We run our own automation team for a tomato greenhouse and want to find plants short of water before they wilt. The floor between the rows belongs to people and carts. We therefore need a greenhouse overhead plant inspection robot that hangs from a rail above the row and rolls along it at a steady speed. It takes thermal, near-infrared and short-wave infrared pictures of the plants on both sides, about 1 m away, and sends them by our 5 GHz radio. We will build five a year.

The house is warm and wet: condensation every night, drips and spray from above by day. The rail hangs on M6 rods from the purlins. We start with a short run and extend it later, with bends.

| Need | Target or limit |
|---|---|
| Cameras with optics | 0.7 kg |
| Travel speed; pictures | 150 mm/s; one a second per camera |
| Short-wave bands | 1,300 and 1,450 nm, changed within 0.5 s |
| Pause between one side and the other | 5 s at most |
| Camera aim, set per crop stage | 30° up and down at least; the same on both sides within 1° |
| Aim after refitting the thermal or short-wave camera | within 0.5° |
| Place along the row | known within 25 mm |
| Robot without rail | 12 kg at most |
| Room, all movements included | 500 mm along, 420 across, 600 high |
| First run | 1.1 m of travel at least |
| Rail | slope up to 1 %, later bends of 600 mm radius, rods up to 900 mm apart |
| Supply | 21.6 V battery, 40 W on average, 2 h a charge |
| Air | up to 35 °C |
| Access | the computer's plugs reached without tools; power and reset pressed from outside |

The designer's answer:

**What hangs on the rail**

I size everything for the full 12 kg, which is 118 N. With rods 900 mm apart, the rail's worst moment is 118 × 900 / 4 = 26,600 N mm. At the start of a run I allow 0.3 m/s², or 3.6 N, and the 1 % slope adds 1.2 N. The head must face both sides, and its cables must survive that for years.

**One round tube, two swivelling bogies**

A square tube would stop the robot swinging sideways, but it needs side guide wheels and is hard to bend to 600 mm radius. A round tube needs only two wheels in a V on its upper flanks, and its top stays free for the hangers. A 38 × 2 tube in 6063 has I = 36,800 mm⁴, so it sees 14 MPa and sags 0.7 mm.

The wheel pairs stand 224 mm apart. On a 600 mm bend each is turned asin(112/600) = 10.8° from the carrier, so a rigid carriage would scrub. Each bogie swivels 12° either way on an M8 bolt in two 608 bearings, and a pin ends the swing.

The robot can still swing about the tube. The travel motor, about 280 g, sits 108 mm to one side. Left alone it would shift the centre of mass by about 3 mm, and with that centre some 180 mm below the tube the robot would hang 1° off. The error would reverse when the head turns round. A 250 g aluminium bar on the other side of the box balances it.

**Grip on a wet tube**

A toothed belt along the row would not slip, but it must be as long as every extension and follow every bend. I drive one wheel instead. Resting on weight alone, it presses with 118 / 4 / 0.707 = 42 N. At an assumed wet friction of 0.23 that holds 9.6 N, while starting takes about 9.8 N at 3 % rolling resistance. That is no margin.

A V roller under the tube, pushed up by two springs of 33 N, raises the driven wheel's load to 80 N and its wet grip to 18 N. Rolling drag rises too: 12 N steady and 15 N at the start. The roller sits 40 mm from the swivel, so it also keeps the bogie straight against the one-sided drive.

The motor holds 0.42 N m. Half of that through 46:23 teeth on a 25 mm wheel radius gives about 16 N running, with 21 N at peak. At 150 mm/s the motor turns at only 115 rpm.

**One head that turns round**

A second set of cameras would double the payload to 1.4 kg. I turn one head by half a turn at each end of the row. The head, taken as a 2.1 kg block, has about 0.012 kg m², so reaching 60°/s in half a second takes under 0.03 N m. The pan drive gives 0.65 N m running.

Torque therefore doesn't call for the 20:80 belt; the cables do. A motor on the axis would block their way. With the motor beside it, the shaft is hollow, 25 by 17 mm, and runs in two 6805 bearings. A network plug passes its 16 mm bushes. A slip ring isn't needed: a loose stop ring lets the head make one turn and no second, and 0.9 m of slack cable spreads the twist, 90° each way, to 100° a metre. That it lasts for years isn't shown; the cables' rated life in torsion must be set against the daily turns.

**Aim and colour bands**

Tilt changes once per crop stage, so a motor would be dead weight. Two knobs clamp the yoke to the hood through rubber and steel discs. The head hangs on separate pins, so a loose knob can't drop it.

The thermal and short-wave cameras stand on milled aluminium blocks with a round and a diamond pin at each joint. A servo with a 16 mm crank moves two filters by 30 mm. It swings 139° at 400°/s, which takes 0.35 s.

**A box that sheds water and breathes**

A sealed box would trap heat and condensation. The shell is one piece of 1.5 mm stainless steel, folded down from the roof without a seam on top. Vents open low in one end wall and in the underside of a clear end cover. About 24 W arise inside, and skin and vents pass an estimated 1.4 W/K. That is 17 K of rise, or 52 °C in a 35 °C house, without the sun on the steel, which must be added to the sum before release; the cells allow 60 °C in use, though only about 45 °C while they charge. Charged hotter they could catch fire, so the pack is bought with a protection board and thermistor that block the charge above 45 °C, and I don't release the robot until they have done so on a warm pack. After a run on a hot day the robot then has to cool, switched off, before it charges.

**What five a year allows**

No mould or press tool pays at this number. Sheet pieces are laser-cut and bent: stainless steel for the wet shell and tray, 5052 for inner sheets and the black hood. Plates, brackets and blocks are cut from 6061. Axles are turned from 303. Wheels and gears are turned or hobbed from acetal, which needs no grease over the crop. The filter frame, with its grooves, shade and servo wall, is sintered in PA12 as one piece. The inner case is flat acrylic, cemented, with a screwed lid.

**Bought parts, power and cables**

Motors, bearings, cameras, computers, controllers, battery, belt and knobs are bought. All bearings are sealed and stainless. The battery holds 21.6 × 4.6 = 99 Wh. Four cables run to the head: network, USB, 12 V and 5 V. They are tied under the case and again on the short-wave camera. The travel motor's lead loops loosely to its bogie and enters through a pierced grommet in the roof.

**Building and servicing it**

Wheels, brackets and bogies come first, then the carrier plate and shell. The inner case and shelf go between two channels, and the tray brings the pan unit from below. The head is hung without its rear wall, its cables are laid while the shell is off, and then both are closed. At the end of the rail a clamped block comes off, and the robot rolls out while the rail stays hung. The end cover has two thumb screws and two soft boots over the buttons.

**Check against the brief**

- Five a year: met; no piece needs its own mould.
- Payload 0.7 kg: met; cameras, lens and filters weigh 0.60 kg, as part of the 2.1 kg head.
- Speed: met at 150 mm/s, as 12 N steady stands against 16 N. Wet grip is to be tested.
- One picture a second: to be tested.
- Radio: the computer has 5 GHz and an outside aerial; the link along the row is to be tested.
- Bands: met, 0.35 s a change.
- Pause: met by the drives, at about 4.5 s: 3 s of turning, 0.5 s for its ramps, and 1 s to stop and start the travel. Whether the robot hangs still by then is to be tested.
- Aim range: met, 49° each way before the hood meets the hub.
- Same aim on both sides: to be tested. Motor and bar nearly cancel, but the rest must be checked by hanging it.
- Refitting: pin play over 32 mm gives under 0.1° of yaw. Pitch and roll depend on clean seats and are to be tested.
- Place: to be tested. Steps are counted and corrected at tags 200 mm apart; there is no encoder.
- Mass: to be weighed. The pieces add up to about 10.6 kg for the robot, which leaves 1.4 kg to the limit, plus 1.7 kg of rail.
- Room: met while the robot swings less than 5° to either side. Hanging straight, it takes 445 mm along with the aerial folded level, 365 across and 530 high at the steepest tilt. Swings of 5° both ways would take up the 420 mm across.
- First run: met, 1,222 mm. A length added later between these two needs the splice's hole at both its ends, so every length has it there; at the ends of the run the end blocks cover it. On a middle length the outer rod's two holes stay open, and drips leave by the drain below.
- Slope and rods: met; the 12 N steady include the 1 % slope, and the first rods stand 776 mm apart at most, within 900.
- Bends: the swivels allow them. Running is to be tested, as the undriven bogie has only its two wheels to keep it straight.
- Supply: 99 Wh at 40 W is 2.5 h, so met at that draw. The average is to be tested, because both motors at full current would take it above 50 W; the controllers must cut a standing motor's current.
- Heat and wet: to be tested. The box is vented, not sealed, and the head is open at the front. The bare boards in both need a coating against condensation, which isn't in the model yet.
- Access: met at the computer; the plugs in the head lie behind four screws. The two push buttons stand 5 mm high on their board, and the boots end 0.9 mm off them, so that the cover alone presses neither.

Other points stay open. There is no brake, and a knock sets the robot swinging; at about 6° a wheel meets a hanger nut, so a damper or stop that keeps the swing under 5° must be designed. The pan unit hangs from a 1.5 mm floor, so the head may shake as it starts; if that blurs the pictures, the floor must be stiffened. The roller's bearings are pressed into acetal 0.08 mm too tight, which heat alone would use up at about 60 °C. Acetal also creeps, and swells in the wet, so their grip must still be checked after some weeks in the house.

design.py (build123d, millimetres) builds the pieces and their assembly, and ends with product, the parts list, where each made piece names the folder of its shop programs. Part 1 of 4:

FILE: design.py
"""Overhead rail robot that images greenhouse crops for water stress.

A trolley rolls on one round tube along y. Under it hang the control box, the pan unit, the yoke and the camera head.
"""
import math
from functools import cache

from build123d import *


UP, DOWN, RIGHT, LEFT, BACK, FRONT = (0, 0, 1), (0, 0, -1), (1, 0, 0), (-1, 0, 0), (0, 1, 0), (0, -1, 0)
ABOVE, BELOW = (Align.CENTER, Align.CENTER, Align.MIN), (Align.CENTER, Align.CENTER, Align.MAX)
SIDES = (-1, 1)

# Metric threads and standard parts
PITCH = {2: 0.4, 2.5: 0.45, 3: 0.5, 4: 0.7, 5: 0.8, 6: 1, 8: 1.25}
CORE = {3: 2.5, 4: 3.3, 5: 4.2, 6: 5, 8: 6.8}  # tap drills
CLEAR = {2.5: 2.9, 3: 3.4, 4: 4.5, 5: 5.5, 6: 6.6, 8: 9}
CAP_HEAD = {2: (3.8, 2, 1.5), 3: (5.5, 3, 2.5), 4: (7, 4, 3), 5: (8.5, 5, 4), 6: (10, 6, 5), 8: (13, 8, 6)}  # ISO 4762: across, high, key
LOW_HEAD = (7, 2.8, 2.5)  # DIN 7984 M4
BUTTON_HEAD = {2.5: (4.7, 1.4, 1.5), 3: (5.7, 1.65, 2), 4: (7.6, 2.2, 2.5), 5: (9.5, 2.75, 3), 6: (10.5, 3.3, 4)}  # ISO 7380
COUNTERSINK = {3: 6.9, 4: 9.2, 6: 13.7}  # for ISO 10642
THREAD = {3: 7, 4: 9.5, 6: 19}  # depths of blind threads
PAN_HEAD = {2: (3.8, 1.7), 2.9: (5.5, 2.4)}  # tapping screws
PILOT = {2: 1.6, 2.9: 2.3}  # their holes in printed pieces
CLINCH = {3: (6.3, 1.5, 4.2), 4: (7.9, 2, 5.4), 6: (11, 4, 8.7)}  # clinch nuts: across, high, hole in the sheet
CLINCH_POST = 8  # clinch standoff M3, from the sheet's far face
BEARING_608 = (8, 12.5, 13, 22, 7)  # bore, over the inner ring, inside the outer ring, outside, width
BEARING_6805, BEARING_6800 = (25, 28.8, 29.3, 37, 7), (10, 12.9, 13.4, 19, 5)
SEAT_608 = BEARING_608[3] - 0.01  # M7
BEARING_FLANGE_D, BEARING_FLANGE_T = 25, 1.5  # F608
LARGE_WASHER = (24, 8.4, 2)  # ISO 7093 M8
CIRCLIP_GROOVE, CIRCLIP_T, CIRCLIP_LUG, CIRCLIP_BACK = (9.6, 1.1), 1, 3.3, 1.8  # DIN 471, 10 x 1
SHOULDER_D, SHOULDER_L, SHOULDER_THREAD, SHOULDER_HEAD = 5, 20, 6, (9, 4, 2.5)  # shoulder screw M4
DOWEL_D, DOWEL_L, DOWEL_IN, DOWEL_HOLE, DOWEL_SEAT, DOWEL_FIT = 3, 8, 5.5, 6, 2.8, 0.02  # a dowel's holes are reamed so much under or over its size
SHIM_D, SHIM_T = 12, 1
COLLAR_D, COLLAR_W = 16, 8  # DIN 705 A8
GROMMET_HOLE, GROMMET_BORE, GROMMET_D, GROMMET_LIP, GROMMET_SKIN = 25, 19, 30, 2, 0.8
MOTOR_W, MOTOR_L, MOTOR_CAP, MOTOR_HOLES, MOTOR_PILOT = 42.3, 40, 8, 31, 22  # NEMA 17
MOTOR_SHAFT_D, MOTOR_SHAFT_L, MOTOR_FLAT, MOTOR_FLAT_L, MOTOR_THREAD, MOTOR_SOCKET = 5, 24, 2, 15, 4.5, 4
EDGE = 0.5  # lead-in chamfers
SLIP = 0.04  # off a shaft that is pushed home by hand
PCB = 1.6

# Control box; heights from its underside
BOX_Z, BOX_W, BOX_L, BOX_H, SKIN = 263.1, 215, 300, 112, 1.5
SHEET = 2  # aluminium sheet; bent at a radius of one thickness, like the skin
TRAY_PLAY, WALL_GAP, WALL_SET_BACK = 0.3, 1.5, 1
RELIEF_Z, RELIEF_L = 6, 4
VENT_L, VENT_W, VENT_PITCH_X, VENT_PITCH_Z, VENT_COLUMNS, VENT_ROWS, VENT_Z = 26, 3, 37.5, 7, 5, 4, 25
POST, POST_Y, POST_H, POST_THREAD = 10, 115, 107, 8
POST_X = BOX_W / 2 - SKIN - POST / 2
SHELL_SCREW_Z = (18, 94)
TRIM_L, TRIM_H, TRIM_T, TRIM_Y, TRIM_Z = 290, 40, 8, 5, 24
ROOF_BAR_L, ROOF_BAR_W, ROOF_BAR_T = 140, 20, 4
ROOF_GROMMET, MOTOR_LEAD_AT, READER_LEAD_AT = (38, 90), (41, 92), (33, 87)  # and where the two leads pierce its skin
ANTENNA_Y, ANTENNA_Z, ANTENNA_OUT, ANTENNA_L, ANTENNA_D = 141, 47, 26, 122, 13
COAX_D, COAX_HOLE, COAX_L, COAX_NUT = 6.35, 6.5, 10, 2  # SMA bulkhead, 1/4-36
FUSE_AT, FUSE_D = (0, -135), 12
TOGGLE_X, TOGGLE_Y, TOGGLE_D = (27, 43, 59), -122, 6
CHARGE_AT, CHARGE_D = (-70, -6), 8
IMU_AT, IMU_HOLES, IMU_SIZE, WEEP_D = (82, -42.5), 25, (20, 36, 10), 2.5
CHANNEL_L, CHANNEL_H, CHANNEL_FLANGE, CHANNEL_Z, CHANNEL_SCREWS = 292, 80, 24, 24, 40
CHANNEL_WINDOW, CHANNEL_WINDOW_PITCH = (66, 60), 72
CHANNEL_X = POST_X - POST / 2
DECK_Z = CHANNEL_Z + SHEET  # what the case and the shelf lie on

# Clear end cover over the sockets, plugs and leads
COVER_T, COVER_R, COVER_PLAY, COVER_SLOPES = 1.5, 3, 0.4, (30, 25)  # floor and roof
COVER_Y, COVER_Z = 184, (2, 109.5)  # the inside of its face; its lowest and highest edges
COVER_LAP, CHEEK_LAP, COVER_DRAIN = 8, 10, 3  # roof and cheeks reach into the shell; the floor stops short of the tray
COVER_W = BOX_W - 2 * (SKIN + COVER_PLAY + COVER_T)  # between the cheeks
CHEEK_NOTCH = (12, 12)  # for the antenna's socket
LUG_W, LUG_L, COVER_SCREW_X, COVER_SCREW_Z = 14, 18, 85, CHANNEL_Z + CHANNEL_H / 2
COVER_KNOB, COVER_STUD = (12, 8), 8
BOOT_HOLE, BOOT_D, BOOT_BORE, BOOT_LIP, BOOT_H, BOOT_SKIN, BOOT_PIP = 12, 15, 10, 1, 4, 0.6, (3.5, 0.5)  # over each button; heights from the inside of the face

# Clear case and main computer (mini-ITX)
CASE_W, CASE_L, CASE_T, CASE_Y = 184, 178, 3, 47
MAIN_W, MAIN_HOLE_X, MAIN_HOLE_D, LOW_STANDOFF, TALL_STANDOFF = 170, 78.74, 3.96, 10, 55
MAIN_HOLES = [(-MAIN_HOLE_X, 74.84), (MAIN_HOLE_X, 51.98), (-MAIN_HOLE_X, -80.1), (MAIN_HOLE_X, -80.1)]  # the mini-ITX pattern, sockets toward +y
CASE_WALL_H = LOW_STANDOFF + PCB + TALL_STANDOFF
CASE_WALL_Z = DECK_Z + CASE_T
CASE_FACE_Y = CASE_Y + CASE_L / 2
MAIN_Z, LID_Z = CASE_WALL_Z + LOW_STANDOFF, CASE_WALL_Z + CASE_WALL_H
SINK, SINK_AT, FAN_SOCKET = (87, 50), (-20, 30), (-20, -14)  # on the main board
FAN_W, FAN_T, FAN_HOLES, FAN_BORE, FAN_HUB = 40, 10, 32, 37.4, 21  # under the lid, over the heat sink
HARNESS = {"network": (5, -5), "12 V": (2.5, -1.25), "USB": (3.5, 1.75), "5 V": (4, 5.5)}  # the head's four cables in a row: across, and how far off its middle
HARNESS_W, HARNESS_T, HARNESS_R, HARNESS_TIE = 15, 5, 16.5, (26, 126)
HARNESS_X, HARNESS_Y = (-62, 56), (103, 55)  # the turns of its slack under the case
PORT_WINDOW, PORT_WINDOW_AT = (140, 18), (6, 47)
DC_X, UPLINK_X, USB_X, VIDEO_X, NETWORK_X = 68, 46, 18, -16, -52
PORT_H = {DC_X: 11, UPLINK_X: 4, USB_X: 8, VIDEO_X: 6, NETWORK_X: 13.5}
CASE_VENT, CASE_VENT_X, CASE_VENT_Z = (24, 7), (38, 74), (74, 86)
CASE_COAX_X, CASE_COAX_Z = (50, 65), 63
BUTTON_BOARD, BUTTON_Z, BUTTON_HOLES, BUTTON_SPACER = (32, 29), 74, 19, 40  # the buttons stand just behind the end cover
PUSH_BUTTON, PUSH_BUTTON_D, PUSH_BUTTON_H = (6, 6, 3.5), 3.5, 5  # case, plunger, and height over the board
HUB_SIZE, HUB_AT, HUB_TIE_X, HUB_PORT_X = (61, 12, 20), (-57.5, 78), (-37, -63), (-45, -56, -70)
SMALL_TIE, LARGE_TIE, TIE_HOLE_OFF = (2.5, 1), (7.6, 1.4), 0.8  # wide, thick; a hole's middle from the tie's inner face

# Shelf at the vented end, with all that it carries
SHELF_Y, SHELF_SCREW_Y, SHELF_NOTCH = (-143, -53), (-136, -110), (56, 45)
SHELF_WINDOW, SHELF_WINDOW_AT, LINER_LIP = (24, 12), (64, -122), 1.5
SHELF_LIGHTS = {(60, -78): (40, 28), (-58, -78): (24, 24), (-38, -124): (22, 22), (38, -124): (22, 22), (0, -124): (20, 22)}  # windows that save weight
BATTERY, BATTERY_Y, STRAP_X = (112, 38, 70), -124, 18
POWER_BOARD, POWER_AT, POWER_HOLES = (64, 50), (60, -78), (54, 40)
CONTROLLER_W, CONTROLLER_AT, CONTROLLER_HOLES, CONTROLLER_STEP, CONTROLLER_SOCKET = 40, (-58, -78), 35, 15, 7
CONTROLLER_SOCKETS = ((0, 0, 22), (180, 0, 22), (90, -6, 10), (90, 6, 10))  # side, along it, wide: motor, USB, supply, switch
STACK_HUB_SOCKETS = ((0, 6, 10), (180, -6, 10), (180, 6, 10), (90, -6, 10), (90, 6, 10))  # tag reader, two controllers, main computer, inertial unit
BOARD_Z = DECK_Z + CLINCH_POST

# Carrier plate and swivels
CARRIER_W, CARRIER_L, CARRIER_T, CARRIER_R, CARRIER_GAP = 140, 300, 8, 50, 25
CARRIER_Z = BOX_Z + BOX_H + CARRIER_GAP
SPACER_POSTS = (124, 110)
LEAD_D, LEAD_TIE_X, LEAD_TIE_DEEP = 5, 12, 9  # the travel motor's lead is tied under the plate's end
CARRIER_WINDOW, CARRIER_WINDOW_X = (164, 36), 36
BOGIE_Y, SWIVEL = 112, 12  # the swivel's degrees take a bend of 540 radius
BOSS_D, BOSS_H = 36, 14
BOSS_SPIGOT_H, BOSS_SCREW_R, BOSS_ROOF, BOSS_BORE, SWIVEL_BORE, SWIVEL_PLAY = 2, 14.5, 5, 16, 22.02, 0.5
STOP_PIN_D, STOP_PIN_L, STOP_PIN_R, STOP_SLOT_W = 4, 20, 21, 5.5
BASE_L, BASE_W, BASE_T, BASE_GROOVE, BASE_BOLT_GROOVE, BASE_BOLT_HOLE, BASE_ARM_X = 84, 28, 8, (8.1, 1.5), (13.2, 1.5), 8.1, (8, -20)
UPPER_BEARING_Z = CARRIER_Z + CARRIER_T + SWIVEL_PLAY + BEARING_FLANGE_T  # its top
BASE_Z = UPPER_BEARING_Z + SHIM_T + 2 * LARGE_WASHER[2]
HOLDER_W, HOLDER_L, HOLDER_SPAN, HOLDER_H, HOLDER_T, HOLDER_SCREWS = 30, 84, 44, 10.5, 3, 66
READER, READER_HOLES = (40, 50, 6), 24

# Rail
RAIL_D, RAIL_WALL, RAIL_Z, RAIL_DRAIN_Y, RAIL_DRAIN_D = 38, 2, BOX_Z + 196, 160, 3
RAIL_L = 800  # one length; two are drawn, and more are spliced in for a whole row
JOINER_D, JOINER_BORE, JOINER_L, JOINER_HOLES, JOINER_IN, HANGER_L = 33.7, 18, 60, 30, 54, 100
JOINER_Y = (JOINER_IN - RAIL_L, 0, RAIL_L - JOINER_IN)
END_Y, END_T, END_X, END_TOP, END_TAIL, END_TAIL_W = RAIL_L - 16, 16, (-26, 36), 26, -67, 24
END_SLIT, END_SCREW_X, END_SEAT_Z, END_SEAT_D, END_R = 1.6, 27, 14, 11, 6
BUFFER_D, BUFFER_H, BUFFER_STUD = 20, 15, 10
BUFFER_Z = CARRIER_Z + CARRIER_T / 2 - RAIL_Z
TRAVEL = END_Y - END_T / 2 - BUFFER_H - CARRIER_L / 2
END_CAP_T, END_CAP_L = 4, 12
TAG_L, TAG_ARC, TAG_T, TAG_PITCH, TAGS = 25, 40, 0.8, 200, 6

# Wheels; lengths along an axle are from the wheel's middle, outward and down
LEAN, WHEEL_R = 45, 43.1  # the axle's distance from the middle of the rail
WHEEL_D, WHEEL_W, WHEEL_BORE, WHEEL_COVE_W, WHEEL_COVE = 47.6, 17, 10, 6.4, 1.2
TYRE_BORE, TYRE_CORD, TYRE_AT = 44, 3, 5.5
AXLE_D, AXLE_HEAD_D, AXLE_HEAD_T, AXLE_GRIP = 8, 16, 2, 0.08
EYE_AT, EYE_T, EYE_R = 12, 12, 15  # the bracket's bearing eye
AXLE_SHOULDER = EYE_AT - BEARING_FLANGE_T
AXLE_OUT = EYE_AT + EYE_T + BEARING_FLANGE_T + SHIM_T
IDLER_END, DRIVE_END, GEAR_PIN_D, GEAR_PIN_WALL = 35, 45, 3, 0.6
LEG_X, LEG_T, LEG_SCREWS, LEG_THREAD, LEG_FILLET, EYE_EDGE = 33, 8, 16, 11, 5.5, 0.3
LEG_Z = BASE_Z + BASE_T - BASE_GROOVE[1]
MODULE, GEAR_TEETH, PINION_TEETH, GEAR_W, BACKLASH = 1, 46, 23, 8, 0.15
GEAR_HUB_D, GEAR_HUB_L, PINION_HUB_D, PINION_HUB_L = 24, 10.5, 20, 7
GEAR_CENTRES = MODULE * (GEAR_TEETH + PINION_TEETH) / 2
MOTOR_AT, PLATE_T, PLATE_W, PLATE_FROM, PLATE_TO = 55, 4, 48, -26, 58
ARM_T, ARM_H, ARM_X, ARM_SLOT, ARM_KNEE, ARM_SCREWS_AT, ARM_THREAD, ARM_END = 8, 10, (28, -46), 8, 6, (-18, -2), 8.5, 5

# Pressure roller of the driven bogie; from its axle, which lies across the rail and under it
ROLLER_Y, ROLLER_DROP, ROLLER_D, ROLLER_W, ROLLER_COVE, ROLLER_BORE = 40, 29, 34, 32, 14, 11
ROLLER_SEAT_D, ROLLER_RELIEF_D, ROLLER_RELIEF_H = BEARING_6800[3] - 0.08, 16, 0.5  # press seat and shoulder for a 6800's outer ring
ROLLER_APEX = ROLLER_DROP - RAIL_D / 2 * math.sqrt(2)  # the radius at which its two 45 degree flanks would meet
ROLLER_AXLE_T, ROLLER_AXLE_ROUND, ROLLER_UP, ROLLER_DOWN, GUIDE_X, GUIDE_HOLE = 6, 36, 2.5, 1.5, 25, 5.2
FORK_W, FORK_GAP, FORK_BACK, FORK_NOSE, FORK_POCKET, FORK_SCREWS, FORK_R = 64, 37, 5, 6, 10, 22, 3.5
FORK_FACE, FORK_TOP, FORK_SCREW_Z = ROLLER_Y - BASE_W / 2, -ROLLER_AXLE_T / 2 - ROLLER_DOWN, BASE_Z + BASE_T / 2 - RAIL_Z + ROLLER_DROP
SPRING_WIRE, SPRING_D, SPRING_COILS, SPRING_FREE = 1.2, 9, 4, 15  # 9.5 N a mm, 33 N each as fitted
SPRING_L = SHOULDER_L - ROLLER_AXLE_T - ROLLER_UP
SPRING_Z = -ROLLER_AXLE_T / 2 - SPRING_L
FORK_LOW = SPRING_Z - SHOULDER_THREAD

# Pan unit; heights from the underside of the box
FLANGE_D, FLANGE_H, FLANGE_SPIGOT_D, RECESS_D, RECESS_H, DUST_T = 104, 20, 46, 63, 2.5, 2
LIP_D, PAN_SPACER, FLANGE_SCREWS, CAP_D = 34, 3, 66, 76
MOAT_R, MOAT_W, MOAT_H = 44, 10.5, 12
MOAT_DRAIN_ANGLE, MOAT_DRAIN_D, DUST_SCREW_R = 237, 5, 27
RING_D, RING_BORE, RING_TAB, TOOTH_R, TOOTH_ANGLE, TOOTH_Z, PAN_MIDDLE = 58.6, 45, (11, 38), (16.5, 22), 24, 3.4, 90  # the stop ring, and the pulley's tooth that drags it
RING_SWING = 45 - round(math.degrees(math.asin((RING_TAB[0] + LOW_HEAD[0]) / FLANGE_SCREWS)))  # until its tab meets a screw head
PAN_SEAT_Z = SKIN - 2 * BEARING_6805[4] - PAN_SPACER
SHAFT_D, SHAFT_BORE, SHAFT_COLLAR_D, SHAFT_COLLAR_H, SHAFT_LOW, SHAFT_TOP = 25, 17, 28.5, 3, -52.5, 14
SHAFT_PITCH, SHAFT_RELIEF_D, SHAFT_RELIEF_Z, SHAFT_FLAT = 1.5, 22.8, (5, 7.5), 11.5  # M25 x 1.5 for the KM5 nut
LOCKNUT_D, LOCKNUT_H = 38, 7
BELT_PITCH, BELT_W, BELT_TEETH, BELT_LAND, BELT_BACK, BELT_CENTRES = 2, 6, 125, 0.254, 0.376, 72.47  # GT2
PULLEY_TEETH, SMALL_TEETH, PULLEY_GROOVE, PULLEY_GROOVE_IN = 80, 20, 1.3, 0.15
PULLEY_D, SMALL_D = (n * BELT_PITCH / math.pi - 2 * BELT_LAND for n in (PULLEY_TEETH, SMALL_TEETH))
PULLEY_Z, PULLEY_FACE, PULLEY_RIM_D, PULLEY_RIM_T, PULLEY_CUP_D = 6, 7, 54, 1, 42
LOCKNUT_Z = SHAFT_TOP - LOCKNUT_H
BRIDGE_W, BRIDGE_L, BRIDGE_Z, BRIDGE_FOOT, BRIDGE_SCREWS, BRIDGE_SLOT = 52, 45, 29, 48, (82, 22), 7.5
SENSOR_X, SENSOR_D, SENSOR_PITCH, SENSOR_L, SENSOR_GAP, SENSOR_HOLE = 42, 5, 0.5, 35, 0.5, 8
NECK_D, HUB_D, HUB_STEP, HUB_LOW, HUB_FLAT = 44, 54, -40, -59, 24.5
HUB_TOP = PAN_SEAT_Z - SHAFT_COLLAR_H
HUB_SCREW_Z, HUB_SCREW_R, HUB_SCREW_SEAT_D, HUB_SCREW_ANGLES = -47, 18.5, 8, (45, 225)
FLAG_T, FLAG_X, FLAG_Z, FLAG_CUT, FLAG_SCREWS, FLAG_SCREW_Z, FLAG_HOLES = 2, (-38, 17), (-54, -32), (13, 9), 13, -50, ((-32, -38), (-24, -38))
SENSOR_TIP = FLAG_Z[1] + SENSOR_GAP  # set by the sensor's thread
YOKE_W, YOKE_T, YOKE_SPAN, YOKE_R, YOKE_SCREWS, YOKE_THREAD, YOKE_PLAY, PIVOT_HOLE = 25, 4, 185, 5, 39, 7.5, 0.6, 10.2
YOKE_PAD = 31  # wider inside the hub, to make up for its holes
BUSH_D, BUSH_BORE, BUSH_L, BUSH_RIM_D, BUSH_RIM_T, BUSH_HOLE, BUSH_SEAT = 19, 16, 5, 22, 1.5, 19.3, (18.92, 5.5)
TILT_Z, TILT = -121, 14

# Head; from the tilt axis, cameras toward -x
HEAD_W, HEAD_TOP, HEAD_LOW, HEAD_REAR, HEAD_BROW, HEAD_CHIN = 175, 20, -124, 101, -106, -90
HEAD_IN = HEAD_W / 2 - SHEET
KNOB_D, KNOB_H, KNOB_HUB_D, KNOB_HUB_H, KNOB_LOBES, KNOB_BORE = 35, 22, 16, 10, 6, 12
DISC_D, DISC_BORE, DISC_T, FRICTION_T = 22, 10.5, 2, 3
TILT_PIN_D, TILT_PIN_L, TILT_PIN_ENDS, TILT_PIN_RELIEF, TILT_PIN_SLOT = 10, 8, (-7, 19), (4.6, 1.5), 1.5  # from the hood's face
FLOOR_T, FLOOR_X, FLOOR_PLAY = 4, (-88, 95), 0.3
FLOOR_Z = HEAD_LOW + SHEET + FLOOR_T  # its top
BAR_X, BAR_T, BAR_H, BAR_SCREW_X = (-84, 81), 8, 30, (-68, 0, 70)
BAR_LIGHTS, BAR_LIGHT_D = (-39, -17, 29, 50), 18
BAR_Y = HEAD_IN - BAR_T / 2
HOOD_SCREW_X, HOOD_SCREW_Z, REAR_SCREW_X, REAR_SCREW_Z = (-57, 11, 67), -95, 90, (-56, -13)
HOOD_WASHER, REAR_WASHER = (10, 5, 1), (9, 4, 0.8)
THUMB_NUT_AT, THUMB_NUT_D, THUMB_NUT_H = (-76, -112), 18, 10
CORNER_SCREW_AT, CORNER_HOLE_AT, CORNER_HOLE_D, FRONT_HOLE_X, FRONT_HOLE_PITCH = (77, -114), (90, -119), 3, -82, 70
REAR_FLANGE_X, REAR_FLANGE_Z, REAR_LIP_X, REAR_LIP_W, REAR_TOP = 82, (-114, 13), 88, 158, 17
GRIP_Z, GRIP_D, GRIP_L = -46, 20, 27
LENS_Z = -50
SWIR, SWIR_X, SWIR_Y, SWIR_LENS_D, SWIR_LENS_L, C_MOUNT = (80, 55, 55), 13, -47, 36, 46, 25.4
SWIR_STAND, SWIR_STAND_X, SWIR_DOWELS, SWIR_TIE_X, CAMERA_THREAD = (24, 50), 20, 36, 42, 7
THERMAL, THERMAL_X, THERMAL_Y, THERMAL_LENS_D, THERMAL_LENS_L = (50, 45, 45), -47, 52, 30, 14
THERMAL_STAND, THERMAL_HOLES, THERMAL_DOWELS, THERMAL_USB_Y = (40, 10), 14, 32, 8
SWIR_STAND_H, THERMAL_STAND_H = (LENS_Z - size[2] / 2 - FLOOR_Z for size in (SWIR, THERMAL))
STEM_AT, STEM_D, STEM_H = (-68, 14), 8, 51
CLAMP, CLAMP_Z, CLAMP_SCREWS, CLAMP_THREAD, CLAMP_BORE = (18, 22, 14), -77, 15, 8.5, 8.1
THUMB_D, THUMB_H, THUMB_L = 17, 12, 25
NIR_CASE, NIR_CASE_T, NIR_BOSS_D, NIR_BOSS_H, NIR_WINDOW, NIR_RIM = (32, 34), 3, 5, 4, 10, 1.6
NIR_BOARD, NIR_HOLES = (25, 24, 1), (21, 12.5)
LOOP_X, LOOP_Y, LOOP_Z = (80, -26), 68, -5  # the cables' loose turn under the roof
HEAD_HUB, HEAD_HUB_AT, HEAD_HUB_HOLES, HEAD_HUB_PITCH = (24, 62, 12), (78, 42), 52, 12
MINI_BOARD, MINI_AT, MINI_HOLES, MINI_STANDOFF, MINI_USB_X, MINI_HEADER_Y = (65, 30), (10, 18), (58, 23), 10, 7, 11.5
PARTITION_X, PARTITION_Y, PARTITION_TOP, PARTITION_FOOT, PARTITION_ROOF, PARTITION_SCREWS = (-88, -38), -8, 5, 16, 62, 30

# Filter changer; from the floor of the head under the slide
CHANGER_X, FILTER_D, FILTER_T, FILTER_STROKE, FILTER_WINDOW = -81.5, 25, 3.5, 30, 22
SLIDE_W, SLIDE_T, SLIDE_Z, SLIDE_SLOT, SLIDE_SLOT_Z, PRINT_PLAY = 34, 5, (-28, 47), (18, 2.6), -23, 0.3
GUIDE_T, GUIDE_Y, GUIDE_H, FRAME_FOOT, FRAME_WINDOW, FRAME_BACK_Z = 11, (14.5, 21), 112, 7, 26, 52
SHADE_D, SHADE_L = 40.5, 9  # shades the gap between filter and lens
FRAME_SCREWS, FRAME_BOSS_D, FRAME_BOSS_H = ((10, -18), (10, 14)), 8, 10
CRANK_R, CRANK_PIN_D, CRANK_PIN_L = 16, 2, 10
CRANK_SWING = math.degrees(math.asin(FILTER_STROKE / 2 / CRANK_R))
SERVO_X, SERVO_Y, SERVO_WALL_T, SERVO_WALL_Y = 22, -12.5, 6, (-25, 11)
SERVO_Z = LENS_Z - FLOOR_Z + SLIDE_SLOT_Z - FILTER_STROKE / 2
SERVO, SERVO_MID, SERVO_UP, SERVO_EARS, SERVO_EAR_T, SERVO_HOLES = (22.8, 12.2, 22.7), -5.3, 6.8, 32.3, 2.5, 27.8
SERVO_COLLAR_H, SERVO_SPLINE, HORN_TOP, HORN_T, HORN_W = 4, 4.8, 15, 1.5, 4


def on(point, way=UP):
    """The place at point whose z points along way."""
    return Location(Plane(origin=point, z_dir=way))


def grid(pitch, at=(0, 0)):
    """The four corners of a hole pattern."""
    return [(at[0] + i * pitch[0] / 2, at[1] + j * pitch[1] / 2) for i in SIDES for j in SIDES]


def polar(r, angle):
    return r * math.cos(math.radians(angle)), r * math.sin(math.radians(angle))


def tapped(d, depth=None):
    """A blind tapped hole at each current location, drilled three pitches deeper than its thread."""
    depth = depth or THREAD[d]
    Cylinder(d / 2, depth, align=BELOW, mode=Mode.SUBTRACT)
    Cylinder(CORE[d] / 2, depth + 3 * PITCH[d], align=BELOW, mode=Mode.SUBTRACT)


def folded(points, t, r):
    """The section of a sheet whose middle runs through points, with bends of inside radius r."""
    ways = [(Vector(b) - Vector(a)).normalized() for a, b in zip(points, points[1:])]
    across = [Vector(-w.Y, w.X) * t / 2 for w in ways]
    offsets = [across[0], *((a + b) / (1 + a.dot(b) / a.dot(a)) for a, b in zip(across, across[1:])), across[-1]]
    left, right = ([Vector(p) + o * side for p, o in zip(points, offsets)] for side in (1, -1))
    with BuildSketch() as section:
        Polygon(*right, *left[::-1], align=None)
        for k in range(1, len(points) - 1):
            inner, outer = (left[k], right[k]) if ways[k - 1].cross(ways[k]).Z > 0 else (right[k], left[k])
            fillet(section.vertices().sort_by_distance(inner)[0], r)
            fillet(section.vertices().sort_by_distance(outer)[0], r + t)
    return section.sketch


def turned(points):
    """The half section of a round piece, in the XZ plane, from (diameter, z) or (diameter, z, chamfer)."""
    with BuildSketch() as section:
        Polygon(*[(p[0] / 2, p[1]) for p in points], align=None)
        for d, z, size in (p for p in points if len(p) == 3):
            chamfer(section.vertices().sort_by_distance((d / 2, z, 0))[0], size)
    return Plane.XZ * section.sketch


def sector(radii, angle, middle):
    """So many degrees of a ring."""
    with BuildSketch() as outline:
        Polygon((0, 0), *[polar(2 * radii[1], middle + side * angle / 2) for side in SIDES], align=None)
        Circle(radii[1], mode=Mode.INTERSECT)
        Circle(radii[0], mode=Mode.SUBTRACT)
    return outline.sketch


def spur(teeth):
    """The outline of an involute spur gear of 20 degrees, with a tooth on +x."""
    pitch_r, base_r = MODULE * teeth / 2, MODULE * teeth / 2 * math.cos(math.radians(20))
    root_r, tip_r = pitch_r - 1.25 * MODULE, pitch_r + MODULE
    involute = lambda r: math.tan(math.acos(min(base_r / r, 1))) - math.acos(min(base_r / r, 1))
    half = lambda r: math.degrees((math.pi * MODULE - BACKLASH) / 4 / pitch_r + involute(pitch_r) - involute(r))
    low_r, step = max(base_r, root_r), 360 / teeth
    flank = (low_r, (low_r + tip_r) / 2, tip_r)
    with BuildSketch() as outline:
        with BuildLine():
            for a in (k * step for k in range(teeth)):
                for side in SIDES:
                    ThreePointArc(*[polar(r, a + side * half(r)) for r in flank])
                    if low_r > root_r:
                        Line(polar(root_r, a + side * half(root_r)), polar(low_r, a + side * half(low_r)))
                ThreePointArc(polar(tip_r, a - half(tip_r)), polar(tip_r, a), polar(tip_r, a + half(tip_r)))
                ThreePointArc(polar(root_r, a + half(root_r)), polar(root_r, a + step / 2), polar(root_r, a + step - half(root_r)))
        make_face()
    return outline.sketch


def leaning(along, out=0):
    """x and z, from the middle of the rail, of a point so far along a wheel's axle and so far out from it."""
    s, c = math.sin(math.radians(LEAN)), math.cos(math.radians(LEAN))
    return (WHEEL_R + out) * s + along * c, (WHEEL_R + out) * c - along * s


WHEEL_PLANE = Plane(origin=(leaning(0)[0], 0, leaning(0)[1]), x_dir=(polar(1, LEAN)[1], 0, polar(1, LEAN)[0]), z_dir=(polar(1, LEAN)[0], 0, -polar(1, LEAN)[1]))
LEAD_TIE_HOLE = (LEAD_TIE_X, CARRIER_L / 2 - LEAD_TIE_DEEP - TIE_HOLE_OFF)
CASE_TIE_HOLES = [(HARNESS_TIE[0] + side * (HARNESS_W / 2 + TIE_HOLE_OFF), HARNESS_TIE[1] - CASE_Y) for side in SIDES]
FAN_SCREWS = grid((FAN_HOLES, FAN_HOLES), SINK_AT)
BOSS_SCREWS = [polar(BOSS_SCREW_R, a) for a in (90, 210, 330)]
FLANGE_HOLES = [polar(FLANGE_SCREWS / 2, a) for a in (45, 135, 225, 315)]
DUST_SCREWS = [polar(DUST_SCREW_R, a) for a in (90, 210, 330)]
RAIL_HOLES = [JOINER_HOLES / 2, RAIL_L - JOINER_HOLES / 2, *(JOINER_Y[2] + side * JOINER_HOLES / 2 for side in SIDES)]
CASE_HOLES = [(x, CASE_Y + y) for x, y in MAIN_HOLES]
SHELF_HOLES = [(side * MAIN_HOLE_X, y) for side in SIDES for y in SHELF_SCREW_Y]
CONTROLLER_POSTS = grid((CONTROLLER_HOLES, CONTROLLER_HOLES), CONTROLLER_AT)
SHELF_POSTS = grid(POWER_HOLES, POWER_AT) + CONTROLLER_POSTS
BRIDGE_HOLES = grid(BRIDGE_SCREWS, (0, -BELT_CENTRES))
IMU_SCREWS = [(IMU_AT[0], IMU_AT[1] + side * IMU_HOLES / 2) for side in SIDES]
CORNERS = grid((2 * POST_X, 2 * POST_Y))
BAR_HOLES = [(x, side * BAR_Y) for side in SIDES for x in BAR_SCREW_X]
SWIR_SCREW = (SWIR_STAND_X, SWIR_Y)
SWIR_PINS = [(SWIR_STAND_X, SWIR_Y + side * SWIR_DOWELS / 2) for side in SIDES]
THERMAL_PINS = [(THERMAL_X + side * THERMAL_DOWELS / 2, THERMAL_Y) for side in SIDES]
MINI_SCREWS = grid(MINI_HOLES[::-1], MINI_AT)
HEAD_HUB_SCREWS = [(HEAD_HUB_AT[0], HEAD_HUB_AT[1] + side * HEAD_HUB_HOLES / 2) for side in SIDES]
THERMAL_SCREWS = [(THERMAL_X + side * THERMAL_HOLES / 2, THERMAL_Y) for side in SIDES]
PARTITION_HOLES = [(sum(PARTITION_X) / 2 + side * PARTITION_SCREWS / 2, PARTITION_Y - PARTITION_FOOT + 5) for side in SIDES]
CHANGER_HOLES = [(CHANGER_X + x, SWIR_Y + y) for x, y in FRAME_SCREWS]
NIR_SCREWS = grid(NIR_HOLES, (0, NIR_HOLES[1] / 2))
SERVO_SCREW_X = [SERVO_MID + side * SERVO_HOLES / 2 for side in SIDES]


# Rail

def make_rail():
    """From its spliced end; the holes on top are for the joiners, the one below lets condensate out."""
    with BuildPart() as rail:
        with BuildSketch(Plane.XZ):
            Circle(RAIL_D / 2)
            Circle(RAIL_D / 2 - RAIL_WALL, mode=Mode.SUBTRACT)
        extrude(amount=-RAIL_L)
        with Locations(*[(0, y, RAIL_D / 2) for y in RAIL_HOLES]):
            Hole(CLEAR[6] / 2, 2 * RAIL_WALL)
        with Locations((0, RAIL_DRAIN_Y, -RAIL_D / 2)):
            Hole(RAIL_DRAIN_D / 2, 2 * RAIL_WALL)
    return rail.part


def make_rail_joiner():
    """Lies in the tube, and takes a hanger and a screw from above, both of which the wheels pass."""
    end = JOINER_L / 2
    with BuildPart() as joiner:
        revolve(turned([(JOINER_BORE, -end), (JOINER_D, -end, 1), (JOINER_D, end, 1), (JOINER_BORE, end)]))
        with Locations(*[on((JOINER_D / 2, 0, side * JOINER_HOLES / 2), RIGHT) for side in SIDES]):
            Hole(6 / 2, JOINER_D / 2)
    return joiner.part


def end_block_outline():
    with BuildSketch() as outline:
        Polygon((END_X[0], END_TOP), (END_X[0], -END_TOP), (-END_TAIL_W / 2, -END_TOP), (-END_TAIL_W / 2, END_TAIL),
                (END_TAIL_W / 2, END_TAIL), (END_TAIL_W / 2, -END_TOP), (END_X[1], -END_TOP), (END_X[1], END_TOP), align=None)
        fillet(outline.vertices().filter_by(lambda v: abs(v.X) == END_TAIL_W / 2), END_R)
        fillet(outline.vertices().filter_by(lambda v: v.X in END_X), END_R / 2)
    return outline.sketch


def make_end_block():
    """Slit clamp with a buffer, outside the last hanger; it comes off to let the robot roll from the rail."""
    with BuildPart() as block:
        extrude(Plane.XZ * end_block_outline(), amount=END_T / 2, both=True)
        with Locations(on((0, 0, 0), FRONT)):
            Hole(RAIL_D / 2)
        chamfer(block.edges().filter_by(GeomType.CIRCLE).filter_by(lambda e: abs(e.radius - RAIL_D / 2) < 0.01), EDGE)
        with Locations(on((0, 0, BUFFER_Z), FRONT)):
            Hole(6 / 2)
        with Locations((END_X[1] / 2, 0, 0)):
            Box(END_X[1], END_T, END_SLIT, mode=Mode.SUBTRACT)
        with Locations((END_SCREW_X, 0, END_TOP)):
            CounterBoreHole(CLEAR[6] / 2, END_SEAT_D / 2, END_TOP - END_SEAT_Z, END_TOP)
        with Locations((END_SCREW_X, 0, 0)):
            tapped(6)
    return block.part


# Trolley

def make_carrier_plate():
    with BuildPart() as plate:
        with BuildSketch():
            RectangleRounded(CARRIER_W, CARRIER_L, CARRIER_R)
            with GridLocations(2 * CARRIER_WINDOW_X, 0, 2, 1):
                SlotOverall(*CARRIER_WINDOW, rotation=90, mode=Mode.SUBTRACT)
        extrude(amount=CARRIER_T)
        with Locations((0, -BOGIE_Y), (0, BOGIE_Y)):
            Hole(SWIVEL_BORE / 2)
            with Locations(*BOSS_SCREWS):
                Hole(3 / 2)
            with Locations((STOP_PIN_R, 0)):
                Hole((STOP_PIN_D - DOWEL_FIT) / 2)
        with Locations(LEAD_TIE_HOLE):
            Hole(CLEAR[3] / 2)
        with Locations(*grid(SPACER_POSTS)):
            Hole(CLEAR[5] / 2)
        with GridLocations(0, HOLDER_SCREWS, 1, 2):
            Hole(4 / 2)
    return plate.part


def make_swivel_boss():
    """Holds the bearing on which the carrier plate hangs from a bogie."""
    seat, spigot = SEAT_608, SWIVEL_BORE - SLIP
    with BuildPart() as boss:
        revolve(turned([(seat, -BOSS_H, EDGE), (BOSS_D, -BOSS_H, EDGE), (BOSS_D, 0, EDGE), (spigot, 0), (spigot, BOSS_SPIGOT_H, EDGE),
                        (BOSS_BORE, BOSS_SPIGOT_H), (BOSS_BORE, -BOSS_ROOF), (seat, -BOSS_ROOF)]))
        with Locations(*BOSS_SCREWS):
            Hole(CLEAR[3] / 2)
    return boss.part


def stop_slot():
    """Its ends meet the carrier plate's pin."""
    x, y = polar(STOP_PIN_R, SWIVEL)
    with BuildSketch() as slot:
        with Locations((x, 0)):
            SlotOverall(2 * y + STOP_PIN_D, STOP_SLOT_W, rotation=90)
    return slot.sketch


def make_bogie_base():
    """The middle groove keeps the swivel bolt's head from turning."""
    with BuildPart() as base:
        Box(BASE_L, BASE_W, BASE_T, align=ABOVE)
        for x, (wide, deep) in ((-LEG_X, BASE_GROOVE), (0, BASE_BOLT_GROOVE), (LEG_X, BASE_GROOVE)):
            with Locations((x, 0, BASE_T)):
                Box(wide, BASE_W, deep, align=BELOW, mode=Mode.SUBTRACT)
        with Locations(*grid((2 * LEG_X, LEG_SCREWS))):
            Hole(CLEAR[4] / 2)
        Hole(BASE_BOLT_HOLE / 2)
        extrude(stop_slot(), amount=BASE_T, mode=Mode.SUBTRACT)
        with Locations(*[on((x, BASE_W / 2, BASE_T / 2), BACK) for x in BASE_ARM_X], *[on((side * FORK_SCREWS / 2, -BASE_W / 2, BASE_T / 2), FRONT) for side in SIDES]):
            tapped(4)
    return base.part


def wheel_bracket_outline():
    """Seen along the rail, from the middle of the rail: a leg with a leaning eye."""
    inner, outer = LEG_X - LEG_T / 2, LEG_X + LEG_T / 2
    meets = lambda along, x: (x, leaning(along)[1] + (x - leaning(along)[0]) / math.tan(math.radians(LEAN)))
    throat = meets(EYE_AT + EYE_T, outer)
    with BuildSketch() as outline:
        Polygon((inner, LEG_Z - RAIL_Z), (outer, LEG_Z - RAIL_Z), throat, leaning(EYE_AT + EYE_T, EYE_R), leaning(EYE_AT, EYE_R), meets(EYE_AT, inner), align=None)
        fillet(outline.vertices().sort_by_distance((*throat, 0))[0], LEG_FILLET)
    return outline.sketch


def make_wheel_bracket():
    with BuildPart() as bracket:
        extrude(Plane.XZ * wheel_bracket_outline(), amount=BASE_W / 2, both=True)
        with Locations(WHEEL_PLANE.offset(EYE_AT + EYE_T / 2)):
            Hole(SEAT_608 / 2, EYE_T / 2)
        chamfer(bracket.edges().filter_by(GeomType.CIRCLE).filter_by(lambda e: abs(e.radius - SEAT_608 / 2) < 0.01), EYE_EDGE)
        with Locations(*[on((LEG_X, side * LEG_SCREWS / 2, LEG_Z - RAIL_Z), DOWN) for side in SIDES]):
            tapped(4, LEG_THREAD)
    return bracket.part


def make_wheel():
    """Two grooves for the tyre rings, and a cove between them that clears the rail."""
    with BuildPart() as wheel:
        revolve(turned([(WHEEL_BORE, -WHEEL_W / 2, EDGE), (WHEEL_D, -WHEEL_W / 2, EDGE), (WHEEL_D, WHEEL_W / 2, EDGE), (WHEEL_BORE, WHEEL_W / 2)]))
        with BuildSketch(Plane.XZ):
            with Locations(*[(TYRE_BORE / 2 + TYRE_CORD, side * TYRE_AT) for side in SIDES]):
                SlotOverall(2 * TYRE_CORD, TYRE_CORD)
            with BuildLine():
                cove = ThreePointArc((WHEEL_D / 2, -WHEEL_COVE_W / 2), (WHEEL_D / 2 - WHEEL_COVE, 0), (WHEEL_D / 2, WHEEL_COVE_W / 2))
                Line(cove @ 0, cove @ 1)
            make_face()
        revolve(mode=Mode.SUBTRACT)
    return wheel.part


def axle_section(end):
    """Head, knurled seat for the wheel, journal for two 608 bearings, and the end for collar or gear."""
    head, seat, step = -WHEEL_W / 2 - AXLE_HEAD_T, WHEEL_BORE + AXLE_GRIP, AXLE_OUT - SHIM_T
    return turned([(0, head), (AXLE_HEAD_D, head, EDGE), (AXLE_HEAD_D, -WHEEL_W / 2), (seat, -WHEEL_W / 2), (seat, AXLE_SHOULDER, 0.3), (AXLE_D, AXLE_SHOULDER),
                   (AXLE_D, step), (AXLE_D - SLIP, step), (AXLE_D - SLIP, end, EDGE), (0, end)])


def make_idler_axle():
    with BuildPart() as axle:
        revolve(axle_section(IDLER_END))
    return axle.part


def make_drive_axle():
    with BuildPart() as axle:
        revolve(axle_section(DRIVE_END))
        with Locations(on((0, 0, AXLE_OUT + GEAR_HUB_L / 2), RIGHT)):
            Hole(GEAR_PIN_D / 2)
    return axle.part


def make_gear():
    """A spring pin through its hub and the axle carries the torque."""
    with BuildPart() as gear:
        Cylinder(GEAR_HUB_D / 2, GEAR_HUB_L, align=ABOVE)
        extrude(Plane.XY.offset(GEAR_HUB_L) * spur(GEAR_TEETH), amount=GEAR_W, dir=UP)
        Hole(AXLE_D / 2)
        with Locations(on((0, 0, GEAR_HUB_L / 2), RIGHT)):
            Hole(GEAR_PIN_D / 2)
    return gear.part


def pinion_bore():
    with BuildSketch() as bore:
        Circle(MOTOR_SHAFT_D / 2 + 0.03)
        with Locations((MOTOR_FLAT + 0.03 + MOTOR_SHAFT_D / 2, 0)):
            Rectangle(MOTOR_SHAFT_D, MOTOR_SHAFT_D, mode=Mode.SUBTRACT)
        fillet(bore.vertices().filter_by(lambda v: v.X > 0), 1.3)
    return bore.sketch


def make_pinion():
    """The flat in its bore carries the torque; the set screw only keeps it from sliding."""
    with BuildPart() as pinion:
        Cylinder(PINION_HUB_D / 2, PINION_HUB_L, align=ABOVE)
        extrude(Plane.XY.offset(PINION_HUB_L) * spur(PINION_TEETH), amount=GEAR_W, dir=UP)
        extrude(pinion_bore(), amount=PINION_HUB_L + GEAR_W, mode=Mode.SUBTRACT)
        with Locations(on((PINION_HUB_D / 2, 0, PINION_HUB_L / 2), RIGHT)):
            Cylinder(3 / 2, PINION_HUB_D / 2, align=BELOW, mode=Mode.SUBTRACT)
    return pinion.part


def make_pressure_roller():
    """Presses the driven wheel on the rail, and keeps its bogie in line; the cove between its flanks clears the tags."""
    end, deep, rim, seat = ROLLER_W / 2, BEARING_6800[4], ROLLER_D / 2, ROLLER_SEAT_D
    with BuildPart() as roller:
        revolve(turned([(seat, -end, 0.3), (ROLLER_D, -end), (ROLLER_D, end), (seat, end, 0.3), (seat, end - deep), (ROLLER_BORE, end - deep),
                        (ROLLER_BORE, deep - end), (seat, deep - end)]))
        with Locations(on((0, 0, end - deep)), on((0, 0, deep - end), DOWN)):
            Cylinder(ROLLER_RELIEF_D / 2, ROLLER_RELIEF_H, align=BELOW, mode=Mode.SUBTRACT)  # clears the inner rings, which stand still
        with BuildSketch(Plane.XZ) as vee:
            Polygon((ROLLER_APEX, 0), (rim, ROLLER_APEX - rim), (rim, rim - ROLLER_APEX), align=None)
            fillet(vee.vertices().sort_by(Axis.X)[0], ROLLER_COVE)
        revolve(mode=Mode.SUBTRACT)
    return roller.part

def make_roller_axle():
    """Its flat ends ride on the springs, and slide on two shoulder screws."""
    d, end = BEARING_6800[0] - SLIP, FORK_W / 2
    with BuildPart() as axle:
        revolve(turned([(0, -end), (d, -end, EDGE), (d, end, EDGE), (0, end)]))
        with BuildSketch(Plane.XZ):
            with Locations(*[((CIRCLIP_GROOVE[0] + 1) / 2, side * (ROLLER_W + CIRCLIP_GROOVE[1]) / 2) for side in SIDES]):
                Rectangle(1, CIRCLIP_GROOVE[1])
        revolve(mode=Mode.SUBTRACT)
        with Locations(*[(x, 0, z) for x, z in grid((ROLLER_AXLE_T + d, ROLLER_AXLE_ROUND + end))]):
            Box(d, d, end, mode=Mode.SUBTRACT)
        with Locations(*[on((0, 0, side * GUIDE_X), RIGHT) for side in SIDES]):
            Hole(GUIDE_HOLE / 2)
    return axle.part


def fork_outline():
    with BuildSketch() as outline:
        with Locations((0, -FORK_NOSE)):
            Rectangle(FORK_W, FORK_NOSE + FORK_FACE, align=(Align.CENTER, Align.MIN))
        RectangleRounded(FORK_GAP, 2 * (FORK_FACE - FORK_BACK), FORK_R, mode=Mode.SUBTRACT)
    return outline.sketch


def fork_pockets():
    """For the springs; open at the front, so that they drain."""
    with BuildSketch() as pockets:
        with Locations(*[(side * GUIDE_X, -FORK_NOSE) for side in SIDES]):
            SlotCenterToCenter(2 * FORK_NOSE, FORK_POCKET, rotation=90)
    return pockets.sketch


def make_roller_fork():
    with BuildPart() as fork:
        extrude(Plane.XY.offset(FORK_LOW) * fork_outline(), amount=FORK_TOP - FORK_LOW, dir=UP)
        extrude(Plane.XY.offset(SPRING_Z) * fork_pockets(), amount=SPRING_L, dir=UP, mode=Mode.SUBTRACT)
        with GridLocations(2 * GUIDE_X, 0, 2, 1):
            Hole(4 / 2)
        with Locations(*[on((side * FORK_SCREWS / 2, FORK_FACE, FORK_SCREW_Z), BACK) for side in SIDES]):
            Hole(CLEAR[4] / 2, FORK_BACK + 1)
    return fork.part


def make_roller_spring():
    return ring(SPRING_D, SPRING_D - 2 * SPRING_WIRE, SPRING_L)


def arm_point(along, out):
    """x and z from the middle of the bogie base, on the motor's side."""
    return -leaning(along, out)[0], leaning(along, out)[1] + RAIL_Z - BASE_Z - BASE_T / 2


def motor_arm_outline():
    foot, back = arm_point(MOTOR_AT, PLATE_FROM), arm_point(MOTOR_AT + ARM_H + 4, PLATE_FROM + 4)
    knee = (ARM_X[1] + ARM_H * 0.6, ARM_H / 2)
    with BuildSketch() as outline:
        Polygon((ARM_X[0], -ARM_H / 2), (ARM_X[0], ARM_H / 2), knee, foot, arm_point(MOTOR_AT, ARM_END), arm_point(MOTOR_AT + ARM_H + 4, ARM_END), back, (ARM_X[1], -ARM_H / 2), align=None)
        fillet(outline.vertices().sort_by_distance((*knee, 0))[0], ARM_KNEE)
        fillet(outline.vertices().sort_by_distance((*back, 0))[0], ARM_KNEE)
    return outline.sketch


ARM_SCREW_WAY = (polar(1, LEAN)[0], 0, polar(1, LEAN)[1])
ARM_SCREW_POINTS = [(arm_point(MOTOR_AT, out)[0], 0, arm_point(MOTOR_AT, out)[1]) for out in ARM_SCREWS_AT]


def make_motor_arm():
    """Carries the motor plate; its slots set the mesh of the gears."""
    with BuildPart() as arm:
        extrude(Plane.XZ * motor_arm_outline(), amount=ARM_T / 2, both=True)
        with BuildSketch(Plane.XZ):
            with Locations(*[(x, 0) for x in BASE_ARM_X]):
                SlotCenterToCenter(ARM_SLOT, CLEAR[4])
        extrude(amount=ARM_T, both=True, mode=Mode.SUBTRACT)
        with Locations(*[on(point, ARM_SCREW_WAY) for point in ARM_SCREW_POINTS]):
            tapped(4, ARM_THREAD)
    return arm.part


PLATE_ARM_HOLES = [(out, (BASE_W + ARM_T) / 2) for out in ARM_SCREWS_AT]
PLATE_MOTOR_HOLES = grid((MOTOR_HOLES, MOTOR_HOLES), (GEAR_CENTRES, 0))


def make_motor_plate():
    with BuildPart() as plate:
        with BuildSketch():
            with Locations(((PLATE_FROM + PLATE_TO) / 2, 0)):
                RectangleRounded(PLATE_TO - PLATE_FROM, PLATE_W, 3)
        extrude(amount=PLATE_T)
        with Locations((GEAR_CENTRES, 0)):
            Hole(MOTOR_PILOT / 2 + 0.1)
        with Locations(*PLATE_MOTOR_HOLES):
            Hole(CLEAR[3] / 2)
        with Locations(*PLATE_ARM_HOLES):
            Hole(CLEAR[4] / 2)
    return plate.part


def make_reader_holder():
    """Plastic bridge that holds the tag reader 15 under the tags."""
    foot, top, leg = HOLDER_T / 2, HOLDER_H - HOLDER_T / 2, HOLDER_SPAN / 2
    with BuildPart() as holder:
        extrude(Plane.YZ * folded([(-HOLDER_L / 2, foot), (-leg, foot), (-leg, top), (leg, top), (leg, foot), (HOLDER_L / 2, foot)], HOLDER_T, 1), amount=HOLDER_W / 2, both=True)
        with BuildSketch():
            with GridLocations(0, HOLDER_SCREWS, 1, 2):
                SlotCenterToCenter(6, CLEAR[4])
        extrude(amount=HOLDER_T, mode=Mode.SUBTRACT)
        with GridLocations(0, READER_HOLES, 1, 2):
            Hole(CLEAR[3] / 2)
    return holder.part


# Control box

def make_shell():
    x, z = (BOX_W - SKIN) / 2, BOX_H - SKIN / 2
    with BuildPart() as shell:
        extrude(Plane.XZ * folded([(-x, 0), (-x, z), (x, z), (x, 0)], SKIN, SKIN), amount=BOX_L / 2, both=True)
        with Locations(*[on((0, side * POST_Y, z), RIGHT) for side in SIDES for z in SHELL_SCREW_Z]):
            Hole(CLEAR[4] / 2)
        with Locations(on((-BOX_W / 2, ANTENNA_Y, ANTENNA_Z), LEFT)):
            Hole(COAX_HOLE / 2, SKIN)
        with Locations(*grid(SPACER_POSTS)):
            Hole(CLEAR[5] / 2)
        with GridLocations(0, SPACER_POSTS[1], 1, 2):
            Hole(CLEAR[4] / 2)
        with Locations(ROOF_GROMMET):
            Hole(GROMMET_HOLE / 2)
    return shell.part


def make_tray():
    """The floor, with the vented end wall bent up from it; its slots let the belt be tightened from outside."""
    inside, wall_y, top = BOX_W / 2 - SKIN, WALL_SET_BACK + SKIN / 2 - BOX_L / 2, BOX_H - SKIN - WALL_GAP
    with BuildPart() as tray:
        extrude(Plane.YZ * folded([(BOX_L / 2, SKIN / 2), (wall_y, SKIN / 2), (wall_y, top)], SKIN, SKIN), amount=inside - TRAY_PLAY, both=True)
        with BuildSketch(Plane.XZ.offset(-wall_y)):
            with Locations((0, VENT_Z)):
                with GridLocations(VENT_PITCH_X, VENT_PITCH_Z, VENT_COLUMNS, VENT_ROWS):
                    SlotOverall(VENT_L, VENT_W)
            with Locations((-inside, RELIEF_Z), (inside, RELIEF_Z)):
                Rectangle(2 * WALL_GAP, top, align=(Align.CENTER, Align.MIN))
                Rectangle(2 * (WALL_GAP + RELIEF_L), SKIN, align=(Align.CENTER, Align.MIN))
        extrude(amount=SKIN, both=True, mode=Mode.SUBTRACT)
        Hole(FLANGE_SPIGOT_D / 2 + 0.15)
        with Locations(*CORNERS, *FLANGE_HOLES):
            Hole(CLEAR[4] / 2)
        with BuildSketch():
            with Locations(*BRIDGE_HOLES):
                SlotOverall(BRIDGE_SLOT, CLEAR[4], rotation=90)
        extrude(amount=SKIN, mode=Mode.SUBTRACT)
        with Locations(*IMU_SCREWS):
            Hole(CLEAR[3] / 2)
        with Locations(*[(-x, y) for x, y in IMU_SCREWS]):
            Hole(WEEP_D / 2)
        for at, d in ((FUSE_AT, FUSE_D), (CHARGE_AT, CHARGE_D), ((SENSOR_X, 0), SENSOR_HOLE), *(((x, TOGGLE_Y), TOGGLE_D) for x in TOGGLE_X)):
            with Locations(at):
                Hole(d / 2 + 0.1)
    return tray.part


CHANNEL_SCREW_Z = [CHANNEL_Z + CHANNEL_H / 2 + side * CHANNEL_SCREWS / 2 for side in SIDES]


def make_corner_post():
    with BuildPart() as post:
        Box(POST, POST, POST_H, align=ABOVE)
        with Locations(on((0, 0, 0), DOWN)):
            tapped(4, POST_THREAD)
        with Locations(*[on((0, 0, z - SKIN), RIGHT) for z in SHELL_SCREW_Z]):
            Hole(4 / 2)
        with Locations(*[on((0, 0, z - SKIN), RIGHT) for z in CHANNEL_SCREW_Z]):
            Hole(3 / 2)
    return post.part


def make_channel():
    """Both flanges have the holes of both sides, so one piece serves left and right; the lug at its end takes the end cover."""
    z, lug_y = (CHANNEL_H - SHEET) / 2, COVER_Y - SHEET / 2
    with BuildPart() as channel:
        extrude(Plane.XZ * folded([(-CHANNEL_FLANGE, -z), (-SHEET / 2, -z), (-SHEET / 2, z), (-CHANNEL_FLANGE, z)], SHEET, SHEET), amount=CHANNEL_L / 2, both=True)
        extrude(folded([(-SHEET / 2, CHANNEL_L / 2), (-SHEET / 2, lug_y), (-LUG_L, lug_y)], SHEET, SHEET), amount=LUG_W / 2, both=True)
        root = channel.edges().filter_by(Axis.X).filter_by(lambda e: abs(e.center().Y - CHANNEL_L / 2) < 0.01 and abs(e.center().Z) < LUG_W)
        tip = channel.edges().filter_by(Axis.Y).group_by(Axis.Y)[-1]
        fillet(root + tip, SHEET)
        with Locations(on((COVER_SCREW_X - CHANNEL_X, COVER_Y, 0), BACK)):
            Hole(CLINCH[3][2] / 2, SHEET)
        with Locations(*[(MAIN_HOLE_X - CHANNEL_X, y) for y in sorted({y for _, y in CASE_HOLES + SHELF_HOLES})]):
            Hole(CLEAR[3] / 2)
        with Locations(*[on((0, y, z), RIGHT) for y, z in grid((2 * POST_Y, CHANNEL_SCREWS))]):
            Hole(CLEAR[3] / 2)
        with BuildSketch(Plane.YZ):
            with GridLocations(CHANNEL_WINDOW_PITCH, 0, 3, 1):
                RectangleRounded(*CHANNEL_WINDOW, 8)
        extrude(amount=-SHEET, mode=Mode.SUBTRACT)
    return channel.part


def make_roof_bar():
    with BuildPart() as bar:
        Box(ROOF_BAR_L, ROOF_BAR_W, ROOF_BAR_T, align=ABOVE)
        with GridLocations(SPACER_POSTS[0], 0, 2, 1):
            Hole(CLEAR[5] / 2)
        Hole(4 / 2)
    return bar.part


TRIM_HOLES = [(side * POST_Y - TRIM_Y, SHELL_SCREW_Z[0] - TRIM_Z) for side in SIDES]


def make_trim_bar():
    """Balances the travel motor, so that the robot hangs level with the head turned either way."""
    with BuildPart() as bar:
        Box(TRIM_L, TRIM_H, TRIM_T, align=ABOVE)
        with Locations(*[(*at, TRIM_T) for at in TRIM_HOLES]):
            CounterSinkHole(CLEAR[4] / 2, COUNTERSINK[4] / 2, counter_sink_angle=90)
    return bar.part


def cover_line(inset=0):
    """y and z of the end cover's corners from the drain to the eave, so far under its outside."""
    low, top, face = BOX_L / 2 + COVER_DRAIN, BOX_L / 2 - COVER_LAP, COVER_Y + COVER_T - inset
    rise, fall = (math.radians(slope) for slope in COVER_SLOPES)
    floor, roof = COVER_Z[0] + inset / math.cos(rise), COVER_Z[1] - inset / math.cos(fall)
    return [(low, floor), (face, floor + math.tan(rise) * (face - low)), (face, roof - math.tan(fall) * (face - top)), (top, roof)]


def make_end_cover():
    """Its roof starts under the shell's and sheds water outward; the vents look down, and condensate leaves at the floor's edge."""
    middle = cover_line(COVER_T / 2)
    floor = Plane(origin=(Vector(0, *middle[0]) + Vector(0, *middle[1])) / 2, x_dir=RIGHT, z_dir=(0, *polar(1, COVER_SLOPES[0] + 90)))
    with BuildPart() as cover:
        extrude(Plane.YZ * folded(middle, COVER_T, COVER_R), amount=COVER_W / 2, both=True)
        with BuildSketch(floor):
            with GridLocations(VENT_PITCH_X, VENT_PITCH_Z, VENT_COLUMNS, VENT_ROWS):
                SlotOverall(VENT_L, VENT_W)
        extrude(amount=COVER_T, both=True, mode=Mode.SUBTRACT)
        with Locations(*[on((side * COVER_SCREW_X, COVER_Y, COVER_SCREW_Z), BACK) for side in SIDES]):
            Hole(CLEAR[4] / 2)  # wide for M3, as the plastic grows with heat
        with Locations(*[on((side * BUTTON_X, COVER_Y, BUTTON_Z), BACK) for side in SIDES]):
            Hole(BOOT_HOLE / 2)
    return cover.part


def make_cover_cheek():
    """Cemented to each end of the cover; the two guide it into the shell."""
    back = BOX_L / 2 - CHEEK_LAP
    with BuildPart() as cheek:
        with BuildSketch() as outline:
            Polygon((back, COVER_Z[0]), *cover_line(), (back, COVER_Z[1]), align=None)
            fillet(outline.vertices().group_by(Axis.X)[-1], COVER_R + COVER_T)
            fillet(outline.vertices().group_by(Axis.X)[0], 1)
            with Locations((back, ANTENNA_Z)):
                RectangleRounded(*CHEEK_NOTCH, 1, mode=Mode.SUBTRACT)
        extrude(amount=COVER_T)
    return cheek.part


def make_shelf():
    with BuildPart() as shelf:
        with BuildSketch():
            with Locations((0, sum(SHELF_Y) / 2)):
                Rectangle(CASE_W, SHELF_Y[1] - SHELF_Y[0])
            with Locations((0, SHELF_Y[1])):
                RectangleRounded(SHELF_NOTCH[0], 2 * SHELF_NOTCH[1], 2, mode=Mode.SUBTRACT)
            with Locations(*[(side * SHELF_WINDOW_AT[0], SHELF_WINDOW_AT[1]) for side in SIDES]):
                SlotOverall(*SHELF_WINDOW, rotation=90, mode=Mode.SUBTRACT)
            for at, size in SHELF_LIGHTS.items():
                with Locations(at):
                    RectangleRounded(*size, 4, mode=Mode.SUBTRACT)
            with Locations(*[(side * STRAP_X, BATTERY_Y + BATTERY[1] / 2 + SHEET / 2) for side in SIDES]):
                SlotCenterToCenter(LARGE_TIE[0] + 1, SHEET, mode=Mode.SUBTRACT)
        extrude(amount=SHEET)
        with Locations(*SHELF_HOLES, *SHELF_POSTS):
            Hole(CLINCH[3][2] / 2)
    return shelf.part
